We need the fixed, panel-mounted half of a small non-spill quick coupling. It's for instrument builders who run reagents, salt buffers and water-based inks and change bottles all day with gloves on. When the hose comes off, our half has to shut itself. A disconnect may lose 0.02 mL at most, and nothing may open before the two halves are sealed together. Lines run from full vacuum to 1 bar, at 0 to 49 °C, and get flushed with 70% ethanol. Nothing may leach into the sample. Plan on 50,000 a year.

Customers' panels are 1.5 to 6.5 mm thick, with a D hole of 12.70 mm, 11.91 mm across its flat, both +0.25. Their fitters carry a 5/8 inch spanner. Stay within 12 mm in front of the panel, 32 mm behind its front face and 21 mm across. Behind, it takes a standard 1/4-28 flat-bottom tube fitting (floor 6.4 to 8.5 mm down), and we mustn't throttle its 1.5 mm tube. People will lean on it, so allow 100 N sideways at either end.

In front it takes the thumb-latch socket we already buy, and the hose must swivel. The socket's mouth ends up 8 mm behind our tip. Its sprung sleeve, 6.4 mm bore and 2.5 mm deep, slides back once it lands on the tip. A fixed 2.4 mm stem starts level with the sleeve's mouth, ends 4.6 mm inside our tip and has its outlets in its side. The latch plate is 1.4 mm thick, catches 0.5 mm inside an 8 mm circle, and its tip-side face ends 4.8 mm behind the tip. The socket sticks out 20 mm past us and uses up to 9 N of the push; keep the total under 30 N. We mould, turn, mill, press and assemble in-house, and buy springs, seals, castings, sheet work and plating locally.

## Design

**What decides the size**

The socket fixes most of the nose, and the panel fixes the middle. That leaves the valve, the closure of the rear and the clamp. The load cases are pressure from vacuum to 1 bar, 100 N sideways at either end, the nut's clamp force and a push of under 30 N. Positions below are from the panel's front face, plus toward the nose.

**Design decisions**

1. **Flange in front, nut behind.** With the flange behind and the nut in front, a nose long enough for a 6.5 mm panel stands 5 mm further out on a 1.5 mm one. With 8 mm for the socket and even a 3 mm nut, that makes 16 mm against the 12 allowed. With a flange in front, the tip stands at +10.8.

2. **The valve lives inside the thread.** The port, its floor and the fitted spring take 7 + 1.9 + 16 = 24.9 mm. A spring chamber placed wholly behind the thread would put the rear at 12.4 + 24.9 = 37 mm, against the 32 allowed. Running the chamber through the thread's core brings it to 27.6 mm.

3. **A plug valve with a radial seal.** A rubber-faced disc closing the bore from behind is simpler. But it opens as soon as the stem touches it, and the outer seal is made only when the stem is 1.95 mm inside the tip. With 1.35 mm to spare it must sit 3.3 mm inside, and the 3.1 mm bore in front of it then holds π/4 × 3.1² × 3.3 = 25 mm³, or 0.025 mL. That is over the spill limit. Its tightness would also depend on spring force: at roughly 1 to 2 N per mm of cord, a 3 mm ring needs 10 to 20 N.
   - Instead, a 2.9 mm head fills the mouth and a 2 x 1 mm O-ring seals in a 3.65 mm seat. The groove is 2.05 mm in diameter, which gives about 19% squeeze whatever the spring does.

4. **Seal first, open later.** With 0.5 mm allowed for its lead-in, the sleeve reaches the nose O-ring when the stem is 1.95 mm inside the tip. The valve's face is recessed 1.1 mm and its ring stays sealed for the next 2.2 mm, so it opens at 3.3 mm, 1.35 mm after the outer seal is made. A flush face would cut that margin to 0.25 mm. Behind the seat, a 15° cone leads the ring into a 4.6 mm throat and back again.

5. **Spring: enough to shut, light enough to push.** Closing must beat seal drag, estimated at 3 to 6 N, and vacuum on the seat, 0.1 MPa × 10.5 mm² = 1 N.
   - The spring is 0.7 mm wire, 5.8 mm outside, with 12 working coils, 23 mm free and 16 mm fitted. Its rate is 70,000 × 0.7⁴ / (8 × 5.1³ × 12) = 1.32 N/mm.
   - It gives 9.2 N shut and 14.5 N at the 4 mm stop. Latching uses 3.5 mm, which leaves 0.5 mm of overtravel for the click.
   - The valve's tail lands on the cap while the spring is still 12 mm long, clear of solid.

6. **Passage.** The stem's outlets stand in the 3.1 mm mouth, where the gap round the stem is π/4 × (3.1² − 2.4²) = 3.0 mm². Round the opened O-ring it is about 3.7 mm². Both exceed the 1.77 mm² hole in the port's floor. The tail is a cross of fins over a funnel, so it cannot cover that hole.

7. **Nose.** The tip is 6.3 mm, in the 6.4 mm sleeve. A 4.6 x 1 mm O-ring sits in a groove 4.75 mm in diameter, squeezed 17%. Behind it a cone lifts the latch plate into a groove 6.7 mm in diameter and 2 mm wide. The groove runs all round, so the socket swivels. An 8 mm collar behind it steadies the socket.

8. **A welded cap closes the rear.** The valve is 6 mm across its stop ribs and cannot enter through a 6.3 mm nose, so it goes in from behind.
   - A screwed cap needs another seal, and the tube fitting's torque could turn it. Glue holds PP poorly and would touch the sample.
   - An ultrasonic shear joint, 0.25 mm of bite a side over 1.2 mm, needs neither. A flash trap lies on each side of it, and a close pilot keeps melt out of the liquid. The shoulder alone sets depth and spring preload.

9. **D hole and nut.** The 1/2-24 thread is moulded at 12.6 mm. A flat 5.5 mm from the axis makes it 11.8 mm across, so it passes the smallest hole and is keyed against turning. A panel under about 3 mm meets mainly the neck, and a plain 11.3 mm one would turn in the hole. So for 1.5 mm behind the flange the neck is as wide as the thread, with the same flat: even in the largest hole its corners overlap the hole's flat by 6.3 − (12.16 − 6.3) = 0.44 mm.
   - The cap's barrel is 11.5 mm and carries the same flat. The nut's 11.75 mm bore passes over it.
   - At 700 N mm the clamp is 700 / (0.17 + 1.39 + 1.46) = 230 N (friction 0.2). Shear at the flange's root is 230 / (π × 12.6 × 1.25) = 4.6 MPa. Bending governs: with 1 mm of arm, 6 × 230 × 1 / (π × 12.6 × 1.25²) = 22 MPa, before corner and creep, to be tested at 49 °C.
   - The flange is 19 mm across, with two flats for the same 5/8 inch spanner as the nut.

10. **Materials.** Body, cap and valve are PP-GF30: PP withstands buffers and ethanol, glass adds stiffness, and one resin on both sides lets the joint weld. Seals are EPDM and the spring is 316. The nut stays dry, so it can be nickel-plated brass C360.

**Making it at 50,000 a year**

- **Body:** injection moulded. Two halves form thread, flat, flange and grooves. Two core pins form the bore and meet in front of the seat, so no seam crosses it. From the seat back, the bore widens to the rear, with 0.6° of draft even in the seat.
- **Port cap:** injection moulded. Two jaws form the ribs, which have no undercut against the jaws' travel. An unscrewing core forms the port.
- **Valve:** injection moulded, split along its axis through one pair of fins. The other pair is drafted.
- **Spring:** coiled with closed ends, then passivated.
- **Panel nut:** turned from hexagon bar, threaded, tumbled and plated. Its thread is 0.1 mm over size to leave room for plating.
- **Bought:** the two O-rings, in standard sizes. Each fills about 74% of its groove.

**Assembly**

1. Grease the valve O-ring with PFPE and stretch it over the head into its groove, 45% at most.
2. Push the valve into the body from the rear.
3. Drop the spring over the tail.
4. Set the cap on with the two flats in line, and weld it down to the shoulder.
5. Grease the nose O-ring too and stretch it into its groove.
6. Leak-test shut, coupled and shut again.
7. Run the nut on over the cap.

The user takes the nut off, passes the rear through the panel and refits the nut.

**Check against the brief**

| Target | Verdict |
|---|---|
| 12 mm in front, 32 behind, 21 across | Met: 10.8, 27.6 and 19 mm |
| Panels 1.5 to 6.5 mm, D hole, 5/8 inch spanner | Thickness and spanner size met: the nut's bore, between its countersinks, sits on full thread at both limits. D hole to be tested on first mouldings: in the smallest hole the thread and the neck have 0.05 mm a side. The neck keys even a 1.5 mm panel |
| 1/4-28 port, floor 6.4 to 8.5 mm | Met: flat floor at 7 mm |
| No tighter than a 1.5 mm tube | Met at nominal size: the floor hole is 1.5 mm and has the smallest area on the way. Its tolerance must be plus only |
| Sealed before opening | To be tested with the socket: 1.35 mm to spare at nominal sizes |
| Socket swivels | Met: latch groove runs all round |
| Shuts itself, all day long | To be tested: 9.2 N of spring against up to 7 N of estimated drag and vacuum. The buyer must say how many changes it has to last, for a wear test |
| Spill under 0.02 mL | To be tested with the socket: the hollow before the valve holds 0.009 mL and the crevice round its head about 0.002. The shutting valve pushes out 2.2 × 10.5 − 3.3 × 4.5 = 8 mm³ more than the leaving stem makes room for: 0.019 mL in all. If more is lost, the seat must be shortened |
| Push under 30 N | To be tested: 12.1 spring as the valve opens + 1 line pressure + 3 to 6 drag + 9 socket = 25 to 28 N, if all peak together |
| Vacuum to 1 bar, 0 to 49 °C | To be tested: every insert is leak-tested |
| Fluids, no leaching | To be tested for extraction: the sample touches PP-GF30, EPDM, 316 and a film of PFPE grease |
| 100 N sideways, nose | Missed with a socket latched: 100 N at its far end gives up to 117 MPa at the latch groove, and PP-GF30 breaks at about 80. The bare nose is to be tested at 49 °C: 100 × 6.8 / 23 mm³ = 30 MPa there, before the effect of the groove's root radius |
| 100 N sideways, cap | Missed at 49 °C, by the weld: 100 × 13.9 / 55 mm³ = 25 MPa of bending at the spigot's root, and 100 × 12.3 / 74 mm³ = 17 MPa of shear in the weld. No fibres cross it, and plain PP yields in shear at about 18 MPa at 23 °C and about 13 at 49 °C, so the weld must give way to the pinned joint below |

**Weak spots, open except the last**

- A latched socket is a long lever. 50 N at its far end gives up to 50 × 26.8 / 23 = 58 MPa at the latch groove if the collar takes no share, before the effect of the groove's 0.3 mm root radius. This needs a test at 49 °C. But people lean with 100 N, which makes 100 × 26.8 / 23 = 117 MPa, and PP-GF30 breaks at about 80: the nose would snap off with the valve's seat, and a line at 1 bar would spray reagent. Before release the body must be turned from 316 stainless steel, which yields only at about 205 MPa and then bends instead of snapping. It can't be welded to the cap, which must be pushed on over an O-ring and pinned against the tube fitting's torque. That joint has still to be worked out: 100 N at the cap's end pries on the 4.3 mm spigot with at least 100 × 13.9 / 4.3 = 323 N, which the cap's thin wall must bear beside the O-ring and the pins. The model doesn't have this change: its body is PP-GF30, with a welded cap.
- The neck meets the flange in a sharp corner, as the smallest hole leaves no room for a fillet. 100 N at the latched socket's far end gives 100 × 30.8 / 180 mm³ = 17 MPa there. The neck's other end, 1.5 mm further back, steps down just as sharply to the thread's 11.3 mm core, which gets up to 100 × 32.3 / 128 mm³ = 25 MPa. Both are before the effect of the corners, so the test at 49 °C must watch both too.
- With seat and valve groove held to ±0.05 mm and the cord to ±0.08 mm, valve squeeze ranges from about 6 to 30% with the valve centred. Hence the leak test on every piece. But at the loosest, the valve's 0.1 mm of play a side opens the gap to 0.95 mm for a 0.92 mm cord, so the collar's play or these tolerances must be cut before release.
- The welding horn bears on the cap's rim, 11.6 mm from the seam. Settings must be proved by burst tests on first articles.
- Mould seams cross the nose groove and the valve's neck under the O-rings, so flash there must be kept down in the tool.
- Mineral oil swells the seals.

design.py (build123d, millimetres) builds the pieces and their assembly, and ends with product, the parts list, where each made piece names the folder of its shop programs. Its other words: bodies: what moves as one, the first standing still; joins: how the copies of a body hold; joints: a tree, each at 0 in the pose drawn; after: joints that move first; loose: taken away before the rest moves; stops: copies that meet at the end of a range; followers: pushed along until they touch; springs: their two ends; order: each copy with the way it comes from, and how far; show: about six seconds of the product at work; stands: false if it is held, hung or bolted down; mounted: what a wall, door or bench holds; comes_out: pulls right out; prop: only held or worked on; yearly: how many are made in a year; spec: the ratings, loads, sizes and flows of such a product; lead: screwed in along its way; tolerances: datums, sizes and fits that matter, by piece.

FILE: design.py
"""Valved quick-disconnect coupling insert, panel mount, with a 1/4-28 flat-bottom port."""
from math import ceil, cos, radians, sin, tan

from build123d import *


INCH = 25.4
DRAFT_ANGLE = 0.6
DRAFT = tan(radians(DRAFT_ANGLE))
EDGE_R, CORNER_R, BLEND_R = 0.15, 0.3, 1

# Body: z = 0 is the face of the flange that bears on the panel, +z is toward the nose
THREAD_D, THREAD_PITCH = 12.7, INCH / 24  # 1/2-24 UNS, for a panel of 1.3 to 7.4
KEY_Y = 5.5  # flat under thread, neck and cap barrel, for the panel's D hole of 12.7 by 11.91
THREAD_PLAY = 0.1  # the body's thread is under size by this, and the nut's over, for moulding scatter and plating
THREAD_START, THREAD_END, CREST_Z = -12.4, -1.6, -13.3
CORE_D, SHOULDER_Z = 11.3, -13.7
NECK_D, NECK_Z = THREAD_D - THREAD_PLAY, -1.5  # as wide as the thread, so that its flat keys the thinnest panel too
FLANGE_D, FLANGE_AF, FLANGE_T, FLANGE_ROOT_T = 19, 15.875, 1.2, 1.3
COLLAR_D, COLLAR_R = 8, 0.4
LATCH_D, LATCH_Z, LATCH_W = 6.7, 4, 2  # groove for the socket's latch plate
RAMP_Z = 6.6  # top of the ramp that lifts the latch plate
TIP_D, TIP_Z, NOSE_LAND = 6.3, 10.8, 0.6  # the nose runs in the socket's sleeve with 0.1 of play
NOSE_GROOVE_D, NOSE_GROOVE_Z, NOSE_GROOVE_W = 4.75, 8.7, 1.3  # squeezes its ring 17% in that sleeve
MOUTH_D, MOUTH_Z = 3.1, 8.2  # takes the valve's head, or the socket's stem
SEAT_D, SEAT_FRONT, SEAT_Z = 3.65, 7.9, 5.7  # long, so that the valve stays sealed for 2.2 of its stroke
THROAT_D, THROAT_Z = 4.6, 4  # the valve's O-ring stands here when latched; a 15 degree cone leads it back into the seat
GLAND_TOL = 0.05  # plus or minus, on the seat, the throat and the valve's groove
CHAMBER_D, STOP_Z = 6.2, -1
SPIGOT_D, PILOT_D, SPIGOT_L = 9.1, 8.2, 4.3  # welded into the cap; the pilot shuts the melt off from the liquid
WELD_BITE, WELD_L, TRAP_L = 0.25, 1.2, 1  # shear joint, its bite on each side, with a flash trap before and behind it
SPIGOT_END, WELD_Z = SHOULDER_Z - SPIGOT_L, SHOULDER_Z - TRAP_L - WELD_L

# Port cap: z = 0 is the mouth of the port, and its mould seam lies on x
CAP_D, CAP_L, CAP_TURN = 11.5, 13.9, 230
PORT_D, PORT_PITCH, PORT_LEAD = 6.35, INCH / 28, 0.7  # 1/4-28 UNF flat-bottom port; its thread is listed and drawn plain
PORT_DEPTH, PORT_HOLE_D = 7, 1.5
RING_D, RING_H = 7.9, 0.15
RIM_D, RIM_AF, RIM_T, RIM_BLEND = 11.1, 10.5, 1.1, 3
GRIP_D, GRIP_CORE_D, GRIP_END = 10.6, 8.6, 8.5
RIB_R, RIB_ROOT_R, RIB_STEP, RIBS_A_SIDE = 0.8, 0.25, 33, 5
TRAP_D, PILOT_PLAY = 9.4, 0.1
POCKET_D, POCKET_Z, POCKET_WALL = 6.1, 8.9, 0.2  # spring seat, at the foot of a cone that leads the spring in
FUNNEL_D, FUNNEL_DEPTH = 3, 0.8  # keeps the hole open under the valve's tail

# Valve: z as on the body, when shut
PLAY, STROKE = 0.2, 4
FACE_Z, LAND = 9.7, 0.8
VALVE_GROOVE_D, VALVE_GROOVE_Z, VALVE_GROOVE_W = 2.05, 6.55, 1.4
FIN_T, TAIL_D = 0.9, 4.1

# O-rings as bore and cord, with a film of PFPE grease, which water and ethanol don't dissolve
NOSE_RING = 4.6, 1
VALVE_RING = 2, 1  # stretched 45% over the valve's head, squeezed 19% in the seat, groove 75% full

# Spring: 9.2 N shut, 11.5 N on the cone and 14.5 N at the stop, against 3 to 6 N of seal drag and 1 N of vacuum
SPRING_D, WIRE, COILS, SPRING_FREE, SPRING_FITTED = 5.8, 0.7, 12, 23, 16

# Panel nut: z = 0 is its rear face; its bore passes over the cap
NUT_AF, NUT_T, NUT_CHAMFER, NUT_BORE_D, NUT_SINK_D = 15.875, 5.1, 30, 11.75, 13.3
NUT_CORNERS = NUT_AF / cos(radians(30))

# Panel, a prop: a patch of the instrument's wall with its D hole; z = 0 is its rear face
PANEL_T, PANEL_W, PANEL_H = 2, 20, FLANGE_AF
HOLE_D, HOLE_AF = 12.8, 12

# Socket, a prop: the non-spill thumb-latch mate; z = 0 is its mouth. Its fixed stem pushes the valve back, its sprung
# sleeve seals on the nose ring and rides back with the tip, off the stem's side ports, and its latch drops into the groove
SOCKET_TRAVEL, SLEEVE_DEPTH, OPENED = 8, 2.5, 3.5  # the push from the tip, the sleeve's bore, the valve's stroke when latched
HEAD_D, HEAD_L, BARREL_D, BARREL_L, LEAD_IN = FLANGE_AF, 9, 12.5, 22, 0.5
BARB_D, BARB_NECK_D, BARB_L = 3.9, 3, 6  # for a hose of 3.2 bore
STEM_D, SIDE_PORT_D, SIDE_PORT_Z = 2.4, 1.2, 7.2
SLEEVE_BORE, SLEEVE_L, SLEEVE_RIM_D, SLEEVE_RIM_T = 6.4, 6, 9.4, 1
PLATE_W, PLATE_T, PLATE_FOOT, CATCH, LATCH_STROKE = 10.5, 1.4, 5, 0.5, 1
PAD_L, PAD_SPRING_Z = 7, 5.8
SLEEVE_SPRING_D, SLEEVE_WIRE, SLEEVE_FITTED = 8, 0.6, 10
PAD_SPRING_D, PAD_WIRE, PAD_FITTED = 3, 0.4, 4
STEM_Z = SOCKET_TRAVEL - TIP_Z + FACE_Z - OPENED
PLATE_Z = SOCKET_TRAVEL - TIP_Z + LATCH_Z + LATCH_W - PLATE_T
SLEEVE_END, PAD_Y = STEM_Z + SLEEVE_L, HEAD_D / 2 + LATCH_STROKE
SOCKET_FLOOR, PAD_SPRING_Y = SLEEVE_END + SLEEVE_FITTED, PAD_Y - PAD_FITTED

# Places along the axis
AXIS_Z = NUT_AF / 2
CAP_AT = SHOULDER_Z - CAP_L
SPRING_AT = CAP_AT + POCKET_Z
SPRING_SEAT, TAIL_Z = SPRING_AT + SPRING_FITTED, SPRING_AT + STROKE
NUT_AT = -11.7
VALVE_RING_AT = VALVE_GROOVE_Z + VALVE_GROOVE_W / 2
NOSE_RING_AT = NOSE_GROOVE_Z + NOSE_GROOVE_W / 2
SOCKET_GAP = 15
SOCKET_AT = TIP_Z + SOCKET_GAP
PAD_AT = SOCKET_AT + PAD_SPRING_Z


def profile(*corners):
    """Half section about z, from corners (diameter, z) or (diameter, z, radius)."""
    with BuildSketch(Plane.XZ) as section:
        Polygon(*[(d / 2, z) for d, z, *_ in corners], align=None)
        for d, z, *radius in corners:
            if radius:
                fillet(section.vertices().sort_by_distance((d / 2, z))[0], *radius)
    return section.sketch


def thread_turns(major_d, start, end):
    """The 60 degree ridge of the panel thread, turn by turn, from a crest on +x at start until it is past end."""
    depth, crest = THREAD_PITCH * 2 / 3, THREAD_PITCH / 16
    foot = crest + depth * tan(radians(30))
    with BuildPart() as turn:
        with BuildLine():
            Helix(THREAD_PITCH, THREAD_PITCH, major_d / 2)
        sweep(profile((major_d - 2 * depth, -foot), (major_d, -crest), (major_d, crest), (major_d - 2 * depth, foot)), is_frenet=True)
    return [Pos(0, 0, start + k * THREAD_PITCH) * turn.part for k in range(ceil((end + foot - start) / THREAD_PITCH))]


def panel_thread():
    """The body's thread, which runs out at 45 degrees at both ends."""
    with BuildPart() as thread:
        add(thread_turns(THREAD_D - THREAD_PLAY, CREST_Z, THREAD_END))
        revolve(profile((CORE_D - 2, THREAD_START - 1), (CORE_D + 2, THREAD_START + 1),
                        (CORE_D + 2, THREAD_END - 1), (CORE_D - 2, THREAD_END + 1)), Axis.Z, mode=Mode.INTERSECT)
    return thread.part


def key_flat(start, end):
    """What the key flat takes off on -y."""
    with BuildPart() as flat:
        with Locations((0, -KEY_Y, start)):
            Box(THREAD_D, THREAD_D, end - start, align=(Align.CENTER, Align.MAX, Align.MIN))
    return flat.part


def drafted(d, length):
    """The diameter that a bore of d has grown to after that length."""
    return d + 2 * length * DRAFT


def body_bore():
    """Chamber, stop shoulder, throat, lead-in cone, seat and mouth."""
    mouth_d = drafted(MOUTH_D, TIP_Z - MOUTH_Z)
    return profile((0, SPIGOT_END), (drafted(CHAMBER_D, STOP_Z - SPIGOT_END), SPIGOT_END), (CHAMBER_D, STOP_Z, EDGE_R),
                   (drafted(THROAT_D, THROAT_Z - STOP_Z), STOP_Z, EDGE_R), (THROAT_D, THROAT_Z, CORNER_R),
                   (drafted(SEAT_D, SEAT_FRONT - SEAT_Z), SEAT_Z, BLEND_R), (SEAT_D, SEAT_FRONT, CORNER_R), (MOUTH_D, MOUTH_Z),
                   (mouth_d, TIP_Z - CORNER_R), (mouth_d + 2 * CORNER_R, TIP_Z), (0, TIP_Z))


def make_body():
    latch_end, groove_end = LATCH_Z + LATCH_W, NOSE_GROOVE_Z + NOSE_GROOVE_W
    with BuildPart() as body:
        revolve(profile(
            # Pilot and weld spigot
            (0, SPIGOT_END), (PILOT_D, SPIGOT_END, EDGE_R), (PILOT_D, WELD_Z, EDGE_R), (SPIGOT_D, WELD_Z), (SPIGOT_D, SHOULDER_Z, EDGE_R),
            # Core of the thread, neck and flange
            (CORE_D, SHOULDER_Z), (CORE_D, NECK_Z), (NECK_D, NECK_Z), (NECK_D, 0),
            (FLANGE_D, 0), (FLANGE_D, FLANGE_T), (COLLAR_D, FLANGE_ROOT_T, COLLAR_R),
            # Collar, latch groove and ramp
            (COLLAR_D, LATCH_Z, CORNER_R), (LATCH_D, LATCH_Z, CORNER_R), (LATCH_D, latch_end, EDGE_R),
            (COLLAR_D, latch_end), (COLLAR_D, RAMP_Z, COLLAR_R), (TIP_D, NOSE_GROOVE_Z - NOSE_LAND, CORNER_R),
            # Land, O-ring groove and tip
            (TIP_D, NOSE_GROOVE_Z, EDGE_R), (NOSE_GROOVE_D, NOSE_GROOVE_Z, EDGE_R), (NOSE_GROOVE_D, groove_end, EDGE_R),
            (TIP_D, groove_end, EDGE_R), (TIP_D, TIP_Z, CORNER_R), (0, TIP_Z)), Axis.Z)
        # Two spanner flats, and rounded edges all round the flange
        Box(2 * FLANGE_D, FLANGE_AF, -2 * SPIGOT_END, mode=Mode.INTERSECT)
        fillet([e for e in body.edges() if Vector(e.center().X, e.center().Y).length > FLANGE_AF / 2 - EDGE_R], EDGE_R)
        add(panel_thread())
        add(key_flat(SPIGOT_END, 0), mode=Mode.SUBTRACT)
        revolve(body_bore(), Axis.Z, mode=Mode.SUBTRACT)
    return body.part


def cap_port():
    """The port at its major diameter; an unscrewing core forms its thread."""
    return profile((0, 0), (PORT_D, 0), (PORT_D, PORT_DEPTH, CORNER_R), (0, PORT_DEPTH))


def cap_cup():
    """Floor hole, funnel, spring pocket and its cone, the pilot's bore, the band that is welded, and the outer flash trap."""
    pilot_d, band_d = PILOT_D + PILOT_PLAY, SPIGOT_D - 2 * WELD_BITE
    floor, band_start, band_end = SPIGOT_END - CAP_AT - PILOT_PLAY, WELD_Z - CAP_AT - TRAP_L, CAP_L - TRAP_L
    return profile((0, PORT_DEPTH), (PORT_HOLE_D, PORT_DEPTH), (PORT_HOLE_D, POCKET_Z - FUNNEL_DEPTH), (FUNNEL_D, POCKET_Z),
                   (POCKET_D, POCKET_Z, EDGE_R), (POCKET_D, POCKET_Z + POCKET_WALL), (pilot_d, floor, EDGE_R),
                   (drafted(pilot_d, band_start - floor), band_start - EDGE_R), (drafted(band_d, -TRAP_L - WELD_L), band_start),
                   (band_d, band_end), (drafted(TRAP_D, -TRAP_L), band_end + EDGE_R), (TRAP_D, CAP_L), (0, CAP_L))


def grip_section():
    """Round ribs whose outer flanks run along y, the way the mould's jaws open, and a rib on each seam."""
    rib_circle = GRIP_D / 2 - RIB_R
    with BuildSketch() as grip:
        Circle(GRIP_CORE_D / 2)
        for k in range(RIBS_A_SIDE):
            angle = radians(RIB_STEP * (k - RIBS_A_SIDE // 2))
            with Locations((rib_circle * sin(angle), 0)):
                SlotCenterToCenter(2 * rib_circle * cos(angle), 2 * RIB_R, rotation=90)
        SlotOverall(RIM_AF - 2 * EDGE_R, 2 * RIB_R)
        fillet([v for v in grip.vertices() if abs(Vector(v).length - GRIP_CORE_D / 2) < 0.01 or abs(v.Y) < RIB_R], RIB_ROOT_R)
    return grip.sketch


def cap_rim():
    """End rim with a flat at each seam, and the raised ring round the port."""
    with BuildPart() as rim:
        with BuildSketch(Plane.XY.offset(RING_H)) as outline:
            Circle(RIM_D / 2)
            Rectangle(RIM_AF, 2 * RIM_D, mode=Mode.INTERSECT)
            fillet(outline.vertices(), RIM_BLEND)
        extrude(amount=RIM_T)
        fillet(rim.edges().group_by(Axis.Z)[0], EDGE_R)
        Cylinder(RING_D / 2, RING_H, align=(Align.CENTER, Align.CENTER, Align.MIN))
    return rim.part


def make_port_cap():
    with BuildPart() as cap:
        # Barrel, and the ribbed grip blended into it
        revolve(profile((0, GRIP_END), (CAP_D, GRIP_END, EDGE_R), (CAP_D, CAP_L), (0, CAP_L)), Axis.Z)
        add(Rot(0, 0, -CAP_TURN) * key_flat(0, CAP_L), mode=Mode.SUBTRACT)
        with BuildSketch(Plane.XY.offset(GRIP_END)):
            add(grip_section())
        extrude(amount=RING_H + RIM_T / 2 - GRIP_END)
        fillet(cap.faces().filter_by(Plane.XY).sort_by(Axis.Z)[1].inner_wires()[0].edges(), EDGE_R)
        add(cap_rim())
        revolve(cap_port(), Axis.Z, mode=Mode.SUBTRACT)
        revolve(cap_cup(), Axis.Z, mode=Mode.SUBTRACT)
    return cap.part


def make_valve():
    head_d, collar_d, guide_d, stop_d = (d - PLAY for d in (MOUTH_D, SEAT_D, THROAT_D, CHAMBER_D))
    groove_end, collar_z = VALVE_GROOVE_Z + VALVE_GROOVE_W, VALVE_GROOVE_Z - LAND
    with BuildPart() as valve:
        # Four fins: the tail that stops on the cap, the spring's seat, the stop on the body and the guide in the throat
        with BuildSketch(Plane.XY.offset(TAIL_Z)) as cross:
            Trapezoid(FIN_T, CHAMBER_D / 2, 90 - DRAFT_ANGLE, align=(Align.CENTER, Align.MIN))
            mirror(about=Plane.XZ)
            Rectangle(CHAMBER_D, FIN_T)
            fillet(cross.vertices().sort_by_distance((0, 0))[:4], CORNER_R)
        extrude(amount=collar_z - TAIL_Z)
        revolve(profile((0, TAIL_Z), (TAIL_D, TAIL_Z, CORNER_R), (TAIL_D, SPRING_SEAT, EDGE_R), (stop_d, SPRING_SEAT),
                        (stop_d, STOP_Z, EDGE_R), (guide_d, STOP_Z, EDGE_R), (guide_d, THROAT_Z - PLAY),
                        (collar_d - PLAY, collar_z), (0, collar_z)), Axis.Z, mode=Mode.INTERSECT)
        # Collar that centres it in the seat, O-ring groove and head, rounded wherever the ring passes
        revolve(profile((0, collar_z), (collar_d, collar_z, EDGE_R), (collar_d, VALVE_GROOVE_Z, EDGE_R),
                        (VALVE_GROOVE_D, VALVE_GROOVE_Z, CORNER_R), (VALVE_GROOVE_D, groove_end, EDGE_R),
                        (head_d, groove_end, EDGE_R), (head_d, FACE_Z, EDGE_R), (0, FACE_Z)), Axis.Z)
    return valve.part


def make_spring(d=SPRING_D, wire=WIRE, fitted=SPRING_FITTED):
    """The room that the coils take when fitted."""
    with BuildPart() as spring:
        with BuildSketch():
            Circle(d / 2)
            Circle(d / 2 - wire, mode=Mode.SUBTRACT)
        extrude(amount=fitted)
    return spring.part


def make_panel_nut():
    drop = (NUT_CORNERS - NUT_AF) / 2 * tan(radians(NUT_CHAMFER))
    sink = (NUT_SINK_D - NUT_BORE_D) / 2
    with BuildPart() as nut:
        with BuildSketch():
            RegularPolygon(NUT_AF / 2, 6, major_radius=False)
        extrude(amount=NUT_T)
        # Chamfered corners, countersunk bore and thread
        revolve(profile((NUT_SINK_D, 0), (NUT_AF, 0), (NUT_CORNERS, drop), (NUT_CORNERS, NUT_T - drop), (NUT_AF, NUT_T),
                        (NUT_SINK_D, NUT_T), (NUT_BORE_D, NUT_T - sink), (NUT_BORE_D, sink)), Axis.Z, mode=Mode.INTERSECT)
        add(thread_turns(THREAD_D + THREAD_PLAY, CREST_Z - NUT_AT, NUT_T), mode=Mode.SUBTRACT)
    return nut.part


def make_o_ring(bore, cord):
    with BuildPart() as ring:
        Torus((bore + cord) / 2, cord / 2)
    return ring.part


def make_panel():
    with BuildPart() as panel:
        with BuildSketch() as hole:
            Circle(HOLE_D / 2)
            with Locations((0, HOLE_D / 2)):
                Rectangle(HOLE_D, HOLE_AF, align=(Align.CENTER, Align.MAX), mode=Mode.INTERSECT)
        Box(PANEL_W, PANEL_H, PANEL_T, align=(Align.CENTER, Align.CENTER, Align.MIN))
        extrude(hole.sketch, PANEL_T, mode=Mode.SUBTRACT)
    return panel.part


def make_socket():
    """Housing, stem and barb as one piece, without the stem's seals"""
    bore_d, room_d, shoulder = COLLAR_D + PLAY, SLEEVE_RIM_D + PLAY, SLEEVE_END - SLEEVE_RIM_T
    crest, end, blind = BARREL_L + BARB_L / 2, BARREL_L + BARB_L, SIDE_PORT_Z - PORT_HOLE_D / 2
    with BuildPart() as socket:
        revolve(profile(
            # Stem, spring room and mouth
            (0, STEM_Z), (STEM_D, STEM_Z, CORNER_R), (STEM_D, SOCKET_FLOOR), (room_d, SOCKET_FLOOR), (room_d, shoulder),
            (bore_d, shoulder), (bore_d, LEAD_IN), (bore_d + 2 * LEAD_IN, 0),
            # Head, barrel, barb and passage
            (HEAD_D, 0, CORNER_R), (HEAD_D, HEAD_L, BLEND_R), (BARREL_D, HEAD_L, CORNER_R), (BARREL_D, BARREL_L, BLEND_R),
            (BARB_NECK_D, BARREL_L, CORNER_R), (BARB_NECK_D, crest), (BARB_D, crest), (BARB_NECK_D, end),
            (PORT_HOLE_D, end), (PORT_HOLE_D, blind), (0, blind)), Axis.Z)
        with Locations((0, 0, SIDE_PORT_Z)):
            Cylinder(SIDE_PORT_D / 2, 2 * STEM_D, rotation=(90, 0, 0), mode=Mode.SUBTRACT)
        # Slot for the latch plate, notch for its foot, and pocket for its spring
        with BuildSketch(Plane.XY.offset(PLATE_Z)):
            with Locations((0, -PLATE_FOOT)):
                Rectangle(PLATE_W + PLAY, HEAD_D, align=(Align.CENTER, Align.MIN))
                Rectangle(HEAD_D, HEAD_D, align=(Align.CENTER, Align.MAX))
        extrude(amount=PLATE_T + PLAY / 2, mode=Mode.SUBTRACT)
        with Locations((0, PAD_Y, PAD_SPRING_Z)):
            Cylinder((PAD_SPRING_D + PLAY) / 2, 2 * PAD_FITTED, rotation=(90, 0, 0), mode=Mode.SUBTRACT)
    return socket.part


def make_socket_sleeve():
    floor, rim, hole_d = STEM_Z + SLEEVE_DEPTH, SLEEVE_END - SLEEVE_RIM_T, STEM_D + PLAY / 2
    with BuildPart() as sleeve:
        revolve(profile((hole_d, floor), (SLEEVE_BORE, floor), (SLEEVE_BORE, STEM_Z + LEAD_IN), (SLEEVE_BORE + LEAD_IN, STEM_Z),
                        (COLLAR_D, STEM_Z), (COLLAR_D, rim), (SLEEVE_RIM_D, rim), (SLEEVE_RIM_D, SLEEVE_END), (hole_d, SLEEVE_END)), Axis.Z)
    return sleeve.part


def make_socket_latch():
    with BuildPart() as latch:
        # Plate, with a foot that keeps it in its slot, and an opening whose lower edge catches in the groove
        with BuildSketch(Plane.XY.offset(PLATE_Z)):
            with Locations((0, -PLATE_FOOT)):
                Rectangle(PLATE_W, PLATE_FOOT + PAD_Y, align=(Align.CENTER, Align.MIN))
                Rectangle(PLATE_W + PLATE_T, PLATE_T, align=(Align.CENTER, Align.MAX))
            with Locations((0, (CATCH + LATCH_STROKE + PLAY / 2) / 2)):
                SlotCenterToCenter(LATCH_STROKE - CATCH - PLAY / 2, COLLAR_D + PLAY, rotation=90, mode=Mode.SUBTRACT)
        extrude(amount=PLATE_T)
        # Thumb pad
        with Locations((0, PAD_Y, PLATE_Z)):
            Box(PLATE_W, PLATE_T, PAD_L, align=(Align.CENTER, Align.MIN, Align.MIN))
        fillet(latch.edges().group_by(Axis.Y)[-1], CORNER_R)
    return latch.part


def on_axis(x, turn=0):
    """Lays a piece's z along the coupling's axis, with its origin at x."""
    return Location(Plane((x, 0, AXIS_Z), x_dir=(0, 1, 0), z_dir=(1, 0, 0))) * Rot(0, 0, turn)


if __name__ == "__main__":
    assembly = Compound(children=[
        on_axis(0) * make_body(),  # Body-1
        on_axis(CAP_AT, CAP_TURN) * make_port_cap(),  # Port cap-1
        on_axis(0) * make_valve(),  # Valve-1
        on_axis(VALVE_RING_AT) * make_o_ring(*VALVE_RING),  # Valve O-ring-1
        on_axis(SPRING_AT) * make_spring(),  # Spring-1
        on_axis(NOSE_RING_AT) * make_o_ring(*NOSE_RING),  # Nose O-ring-1
        on_axis(NUT_AT) * make_panel_nut(),  # Panel nut-1
        on_axis(-PANEL_T) * make_panel(),  # Panel-1
        on_axis(SOCKET_AT) * make_socket(),  # Socket-1
        on_axis(SOCKET_AT) * make_socket_sleeve(),  # Socket sleeve-1
        on_axis(SOCKET_AT + SLEEVE_END) * make_spring(SLEEVE_SPRING_D, SLEEVE_WIRE, SLEEVE_FITTED),  # Sleeve spring-1
        on_axis(SOCKET_AT) * make_socket_latch(),  # Socket latch-1
        Pos(PAD_AT, 0, AXIS_Z + PAD_SPRING_Y) * make_spring(PAD_SPRING_D, PAD_WIRE, PAD_FITTED),  # Latch spring-1
    ])

PORT_THREAD = {"male": False, "d": PORT_D, "pitch": PORT_PITCH, "from": [0, 0, PORT_LEAD], "to": [0, 0, PORT_DEPTH - CORNER_R]}
# Turns of the nut, in degrees: off its thread, on the panel, and, with no panel, with its countersink on the neck
NUT_OFF, NUT_TIGHT, NUT_HOME = (round((x - NUT_AT - NUT_T) / THREAD_PITCH * 360) for x in (SHOULDER_Z, -PANEL_T, NECK_Z + (NUT_SINK_D - NECK_D) / 2))
NUT_GRIP = [NUT_AT + NUT_T / 2, 0, AXIS_Z + NUT_AF / 2]
CAP_GRIP = [CAP_AT + GRIP_END / 2, 0, AXIS_Z + GRIP_D / 2]
SOCKET_GRIP = [SOCKET_AT + (HEAD_L + BARREL_L) / 2, 0, AXIS_Z + BARREL_D / 2]
# The socket's travel when it has latched, when its stem meets the valve, when its sleeve lands on the tip, when the valve opens, and at its stop
LATCHED = SOCKET_GAP + SOCKET_TRAVEL
STEM_MEETS, SLEEVE_LANDS = LATCHED - OPENED, SOCKET_GAP + STEM_Z + SLEEVE_DEPTH
VALVE_OPENS, SOCKET_HOME = STEM_MEETS + 2.2, STEM_MEETS + STROKE
SEALS = [["Nose O-ring-1", "Socket sleeve-1"], ["Valve O-ring-1", "Body-1"]]
GREY = "#b4b6b8 plastic"
SOCKET = {"bought": "non-spill thumb-latch socket", "prop": True}

product = {
    "name": "Valved quick-disconnect coupling insert, panel mount",
    "yearly": 50000,
    "pieces": {
        "Body": {"folder": "body", "material": "PP-GF30", "finish": GREY},
        "Port cap": {"folder": "port_cap", "material": "PP-GF30", "finish": GREY, "threads": [PORT_THREAD]},
        "Valve": {"folder": "valve", "material": "PP-GF30", "finish": GREY},
        "Spring": {"folder": "spring", "material": "stainless steel 316", "finish": "stainless steel"},
        "Panel nut": {"folder": "panel_nut", "material": "brass C360", "finish": "nickel"},
        "Valve O-ring": {"bought": "ORING {}x{}".format(*VALVE_RING), "material": "rubber EPDM", "finish": "black rubber"},
        "Nose O-ring": {"bought": "ORING {}x{}".format(*NOSE_RING), "material": "rubber EPDM", "finish": "black rubber"},
        "Panel": {"bought": "instrument panel with D hole", "prop": True, "material": "PC", "finish": "clear"},
        "Socket": SOCKET | {"material": "PP-GF30", "finish": GREY},
        "Socket sleeve": SOCKET | {"material": "PP-GF30", "finish": GREY},
        "Socket latch": SOCKET | {"material": "PEEK", "finish": "#b9ab94 plastic"},
        "Sleeve spring": {"bought": f"socket's compression spring, wire {SLEEVE_WIRE}, OD {SLEEVE_SPRING_D}, free length 17 mm, rate 0.7 N/mm",
                          "prop": True, "material": "stainless steel 316", "finish": "stainless steel"},
        "Latch spring": {"bought": f"socket's compression spring, wire {PAD_WIRE}, OD {PAD_SPRING_D}, free length 5.2 mm, rate 2.5 N/mm",
                         "prop": True, "material": "stainless steel 316", "finish": "stainless steel"},
    },
    "bodies": {"housing": ["Body-1", "Port cap-1", "Nose O-ring-1"], "valve": ["Valve-1", "Valve O-ring-1"], "nut": ["Panel nut-1"],
               "panel": ["Panel-1"], "socket": ["Socket-1", "Sleeve spring-1", "Latch spring-1"], "sleeve": ["Socket sleeve-1"], "latch": ["Socket latch-1"]},
    "joins": [["Port cap-1", "Body-1", "weld"]],  # ultrasonic, the horn on the rim's face, relieved at ring and gate; drawn with its bite unmelted
    "tolerances": {
        "Body": {"features": [{"at": [SEAT_D / 2, 0, VALVE_RING_AT], "size": [-GLAND_TOL, GLAND_TOL]},
                              {"at": [THROAT_D / 2, 0, THROAT_Z - LAND], "size": [-GLAND_TOL, GLAND_TOL]}]},
        "Valve": {"features": [{"at": [0, VALVE_GROOVE_D / 2, VALVE_RING_AT], "size": [-GLAND_TOL, GLAND_TOL]}]},
    },
    "joints": [
        # The valve is also free to turn about its axis, which does nothing
        {"name": "valve", "type": "slide", "on": "housing", "moves": "valve", "at": [0, 0, AXIS_Z], "axis": [-1, 0, 0], "range": [0, STROKE]},
        {"name": "nut", "type": "screw", "on": "housing", "moves": "nut", "at": [NUT_AT, 0, AXIS_Z], "axis": [1, 0, 0],
         "pitch": THREAD_PITCH, "range": [NUT_OFF, NUT_HOME], "comes_out": True},
        {"name": "panel", "type": "slide", "on": "housing", "moves": "panel", "at": [0, 0, AXIS_Z], "axis": [-1, 0, 0],
         "range": [0, -CAP_AT], "loose": True, "after": {"nut": NUT_OFF}},
        {"name": "socket", "type": "turn-slide", "on": "housing", "moves": "socket", "at": [SOCKET_AT, 0, AXIS_Z], "axis": [-1, 0, 0],
         "range": [0, SOCKET_HOME], "loose": True, "after": {"socket.slide": LATCHED}},
        {"name": "sleeve", "type": "slide", "on": "socket", "moves": "sleeve", "at": [SOCKET_AT + SLEEVE_END, 0, AXIS_Z], "axis": [1, 0, 0],
         "range": [0, SOCKET_HOME - SLEEVE_LANDS]},
        {"name": "latch", "type": "slide", "on": "socket", "moves": "latch", "at": [SOCKET_AT + PLATE_Z, 0, AXIS_Z], "axis": [0, 0, -1],
         "range": [0, LATCH_STROKE], "after": {"socket.slide": LATCHED}},
    ],
    "followers": [
        {"joint": "valve", "between": ["Valve-1", "Socket-1"], "toward": -1},
        {"joint": "sleeve", "between": ["Socket sleeve-1", "Body-1"], "toward": -1},
        {"joint": "latch", "between": ["Socket latch-1", "Body-1"], "toward": -1},
    ],
    "stops": [
        {"joint": "valve", "at": 0, "between": ["Valve-1", "Body-1"]},
        {"joint": "valve", "at": STROKE, "between": ["Valve-1", "Port cap-1"]},
        {"joint": "nut", "at": NUT_TIGHT, "between": ["Panel nut-1", "Panel-1"]},
        {"joint": "nut", "at": NUT_HOME, "between": ["Panel nut-1", "Body-1"]},
        {"joint": "sleeve", "at": 0, "between": ["Socket sleeve-1", "Socket-1"]},
        {"joint": "latch", "at": 0, "between": ["Socket latch-1", "Socket-1"]},
        {"joint": "latch", "at": LATCH_STROKE, "between": ["Socket latch-1", "Socket-1"]},
    ],
    "springs": [{"copy": "Spring-1", "from": ["housing", [SPRING_AT, 0, AXIS_Z]], "to": ["valve", [SPRING_SEAT, 0, AXIS_Z]]},
                {"copy": "Sleeve spring-1", "from": ["sleeve", [SOCKET_AT + SLEEVE_END, 0, AXIS_Z]], "to": ["socket", [SOCKET_AT + SOCKET_FLOOR, 0, AXIS_Z]]},
                {"copy": "Latch spring-1", "from": ["socket", [PAD_AT, 0, AXIS_Z + PAD_SPRING_Y]], "to": ["latch", [PAD_AT, 0, AXIS_Z + PAD_Y]]}],
    "order": [  # both O-rings are stretched over a cone into their grooves; the welding nest lines up the two key flats
        {"put": ["Body-1"]},
        {"group": "poppet", "steps": [{"put": ["Valve-1"]}, {"put": ["Valve O-ring-1"], "from": [1, 0, 0], "travel": 5}]},
        {"put": ["@poppet"], "from": [-1, 0, 0], "travel": 30},
        {"put": ["Spring-1"], "from": [-1, 0, 0], "travel": 20},
        {"put": ["Port cap-1"], "from": [-1, 0, 0], "travel": 10},
        {"put": ["Nose O-ring-1"], "from": [1, 0, 0], "travel": 5},
        {"put": ["Panel-1"], "from": [-1, 0, 0], "travel": 30},
        {"put": ["Panel nut-1"], "from": [-1, 0, 0], "travel": 25, "lead": THREAD_PITCH, "at": [NUT_AT, 0, AXIS_Z]},
        {"put": ["Socket-1", "Socket sleeve-1", "Sleeve spring-1", "Socket latch-1", "Latch spring-1"], "from": [1, 0, 0], "travel": 10},  # bought whole
    ],
    "show": [
        {"move": {"nut": NUT_TIGHT}, "seconds": 1.5},
        {"move": {"socket.slide": STEM_MEETS}, "seconds": 0.8},
        {"move": {"socket.slide": LATCHED}, "seconds": 1},
        {"move": {"latch": LATCH_STROKE}, "seconds": 0.5},
        {"move": {"socket.slide": 0}, "seconds": 0.8},
        {"move": {"nut": 0, "latch": 0}, "seconds": 1.5},
    ],
    "stands": False,
    "mounted": ["Body-1"],  # flange and nut clamp the panel
    "spec": {
        "size": [TIP_Z - CAP_AT, FLANGE_D, FLANGE_AF],  # size and mass are the insert's, without the props
        "grams": 8,
        "mates": [["Port cap-1", "1/4-28 port"]],
        "wetted": ["Body-1", "Port cap-1", "Valve-1", "Valve O-ring-1", "Nose O-ring-1", "Spring-1"],
        "meets": ["water", "ethanol"],
        "range_c": [0, 49],
        "bar": 1,
        "flows": [{"of": "water", "bar": 1, "in": [CAP_AT + PORT_LEAD, 0, AXIS_Z], "out": [TIP_Z - CORNER_R, 0, AXIS_Z],
                   "open": {"valve": STROKE}, "shut": {"valve": 0}, "bore": PORT_HOLE_D}],
        "loads": [{"in": "Body-1", "bar": 1},
                  {"on": "Body-1", "newtons": 25, "way": [-1, 0, 0], "at": [TIP_Z, 0, AXIS_Z + THROAT_D / 2]},  # socket pushed on
                  {"on": "Body-1", "newtons": 100, "way": [0, 0, -1], "at": [RAMP_Z, 0, AXIS_Z + COLLAR_D / 2]},  # a hand on the nose
                  {"on": "Port cap-1", "newtons": 100, "way": [0, 0, -1], "at": CAP_GRIP}],  # a hand on the cap
        "acts": [
            {"act": "panel nut off", "joint": "nut", "from": 0, "to": NUT_OFF, "grip": "Panel nut-1", "at": NUT_GRIP, "hold": "Body-1",
             "by": ["thread friction"], "curve": [[0, 3], [-90, 2], [NUT_OFF, 1]], "source": "estimated"},
            {"act": "panel nut on", "joint": "nut", "from": NUT_OFF, "to": NUT_TIGHT, "grip": "Panel nut-1", "at": NUT_GRIP, "hold": "Body-1",
             "by": ["thread friction", ["Panel nut-1", "Panel-1"]], "curve": [[NUT_OFF, 1], [NUT_TIGHT - 45, 3], [NUT_TIGHT, 700]], "source": "estimated"},
            # The hand grips the fitting, and grip names the piece that takes it
            {"act": "fitting nut", "mate": "1/4-28 fitting", "from": 0, "to": 1800, "grip": "Port cap-1", "at": CAP_GRIP, "hold": "Port cap-1",
             "by": ["thread friction", "ferrule"], "curve": [[0, 5], [1620, 15], [1800, 300]], "source": "estimated"},
            {"act": "socket on", "joint": "socket.slide", "from": 0, "to": LATCHED, "grip": "Socket-1", "at": SOCKET_GRIP, "hold": "Body-1",
             "by": ["Spring-1", "Sleeve spring-1", "Latch spring-1", ["Socket latch-1", "Body-1"], *SEALS],
             "curve": [[0, 0], [STEM_MEETS - 0.1, 0], [STEM_MEETS, 11.5], [SLEEVE_LANDS, 22.6], [SLEEVE_LANDS + 0.2, 19.6],
                       [VALVE_OPENS, 18.5], [LATCHED - 0.1, 20.9], [LATCHED, 20.2]], "source": "worked"},
            {"act": "socket swivel", "joint": "socket.turn", "from": 0, "to": 360, "grip": "Socket-1", "at": SOCKET_GRIP, "hold": "Body-1",
             "by": [["Nose O-ring-1", "Socket sleeve-1"], "grease"], "curve": [[0, 15], [10, 10], [360, 10]], "source": "estimated"},
            {"act": "latch press", "joint": "latch", "from": 0, "to": LATCH_STROKE, "grip": "Socket latch-1", "at": [PAD_AT, 0, AXIS_Z + PAD_Y + PLATE_T],
             "hold": "Socket-1", "by": ["Latch spring-1", ["Socket latch-1", "Body-1"], ["Socket latch-1", "Socket-1"], "Spring-1", "Sleeve spring-1"],
             "curve": [[0, 11.1], [CATCH, 12.3], [CATCH + 0.1, 4.5], [LATCH_STROKE, 5.5]], "source": "worked"},
            {"act": "socket off, latch pressed", "joint": "socket.slide", "from": LATCHED, "to": 0, "grip": "Socket-1", "at": SOCKET_GRIP,
             "hold": "Body-1", "by": ["Spring-1", "Sleeve spring-1", *SEALS],
             "curve": [[LATCHED, -20.2], [VALVE_OPENS, -17.6], [SLEEVE_LANDS, -13.7], [SLEEVE_LANDS - 0.1, -6.7], [STEM_MEETS, -6.9],
                       [STEM_MEETS - 0.1, 0], [0, 0]], "source": "worked"},
        ],
    },
}
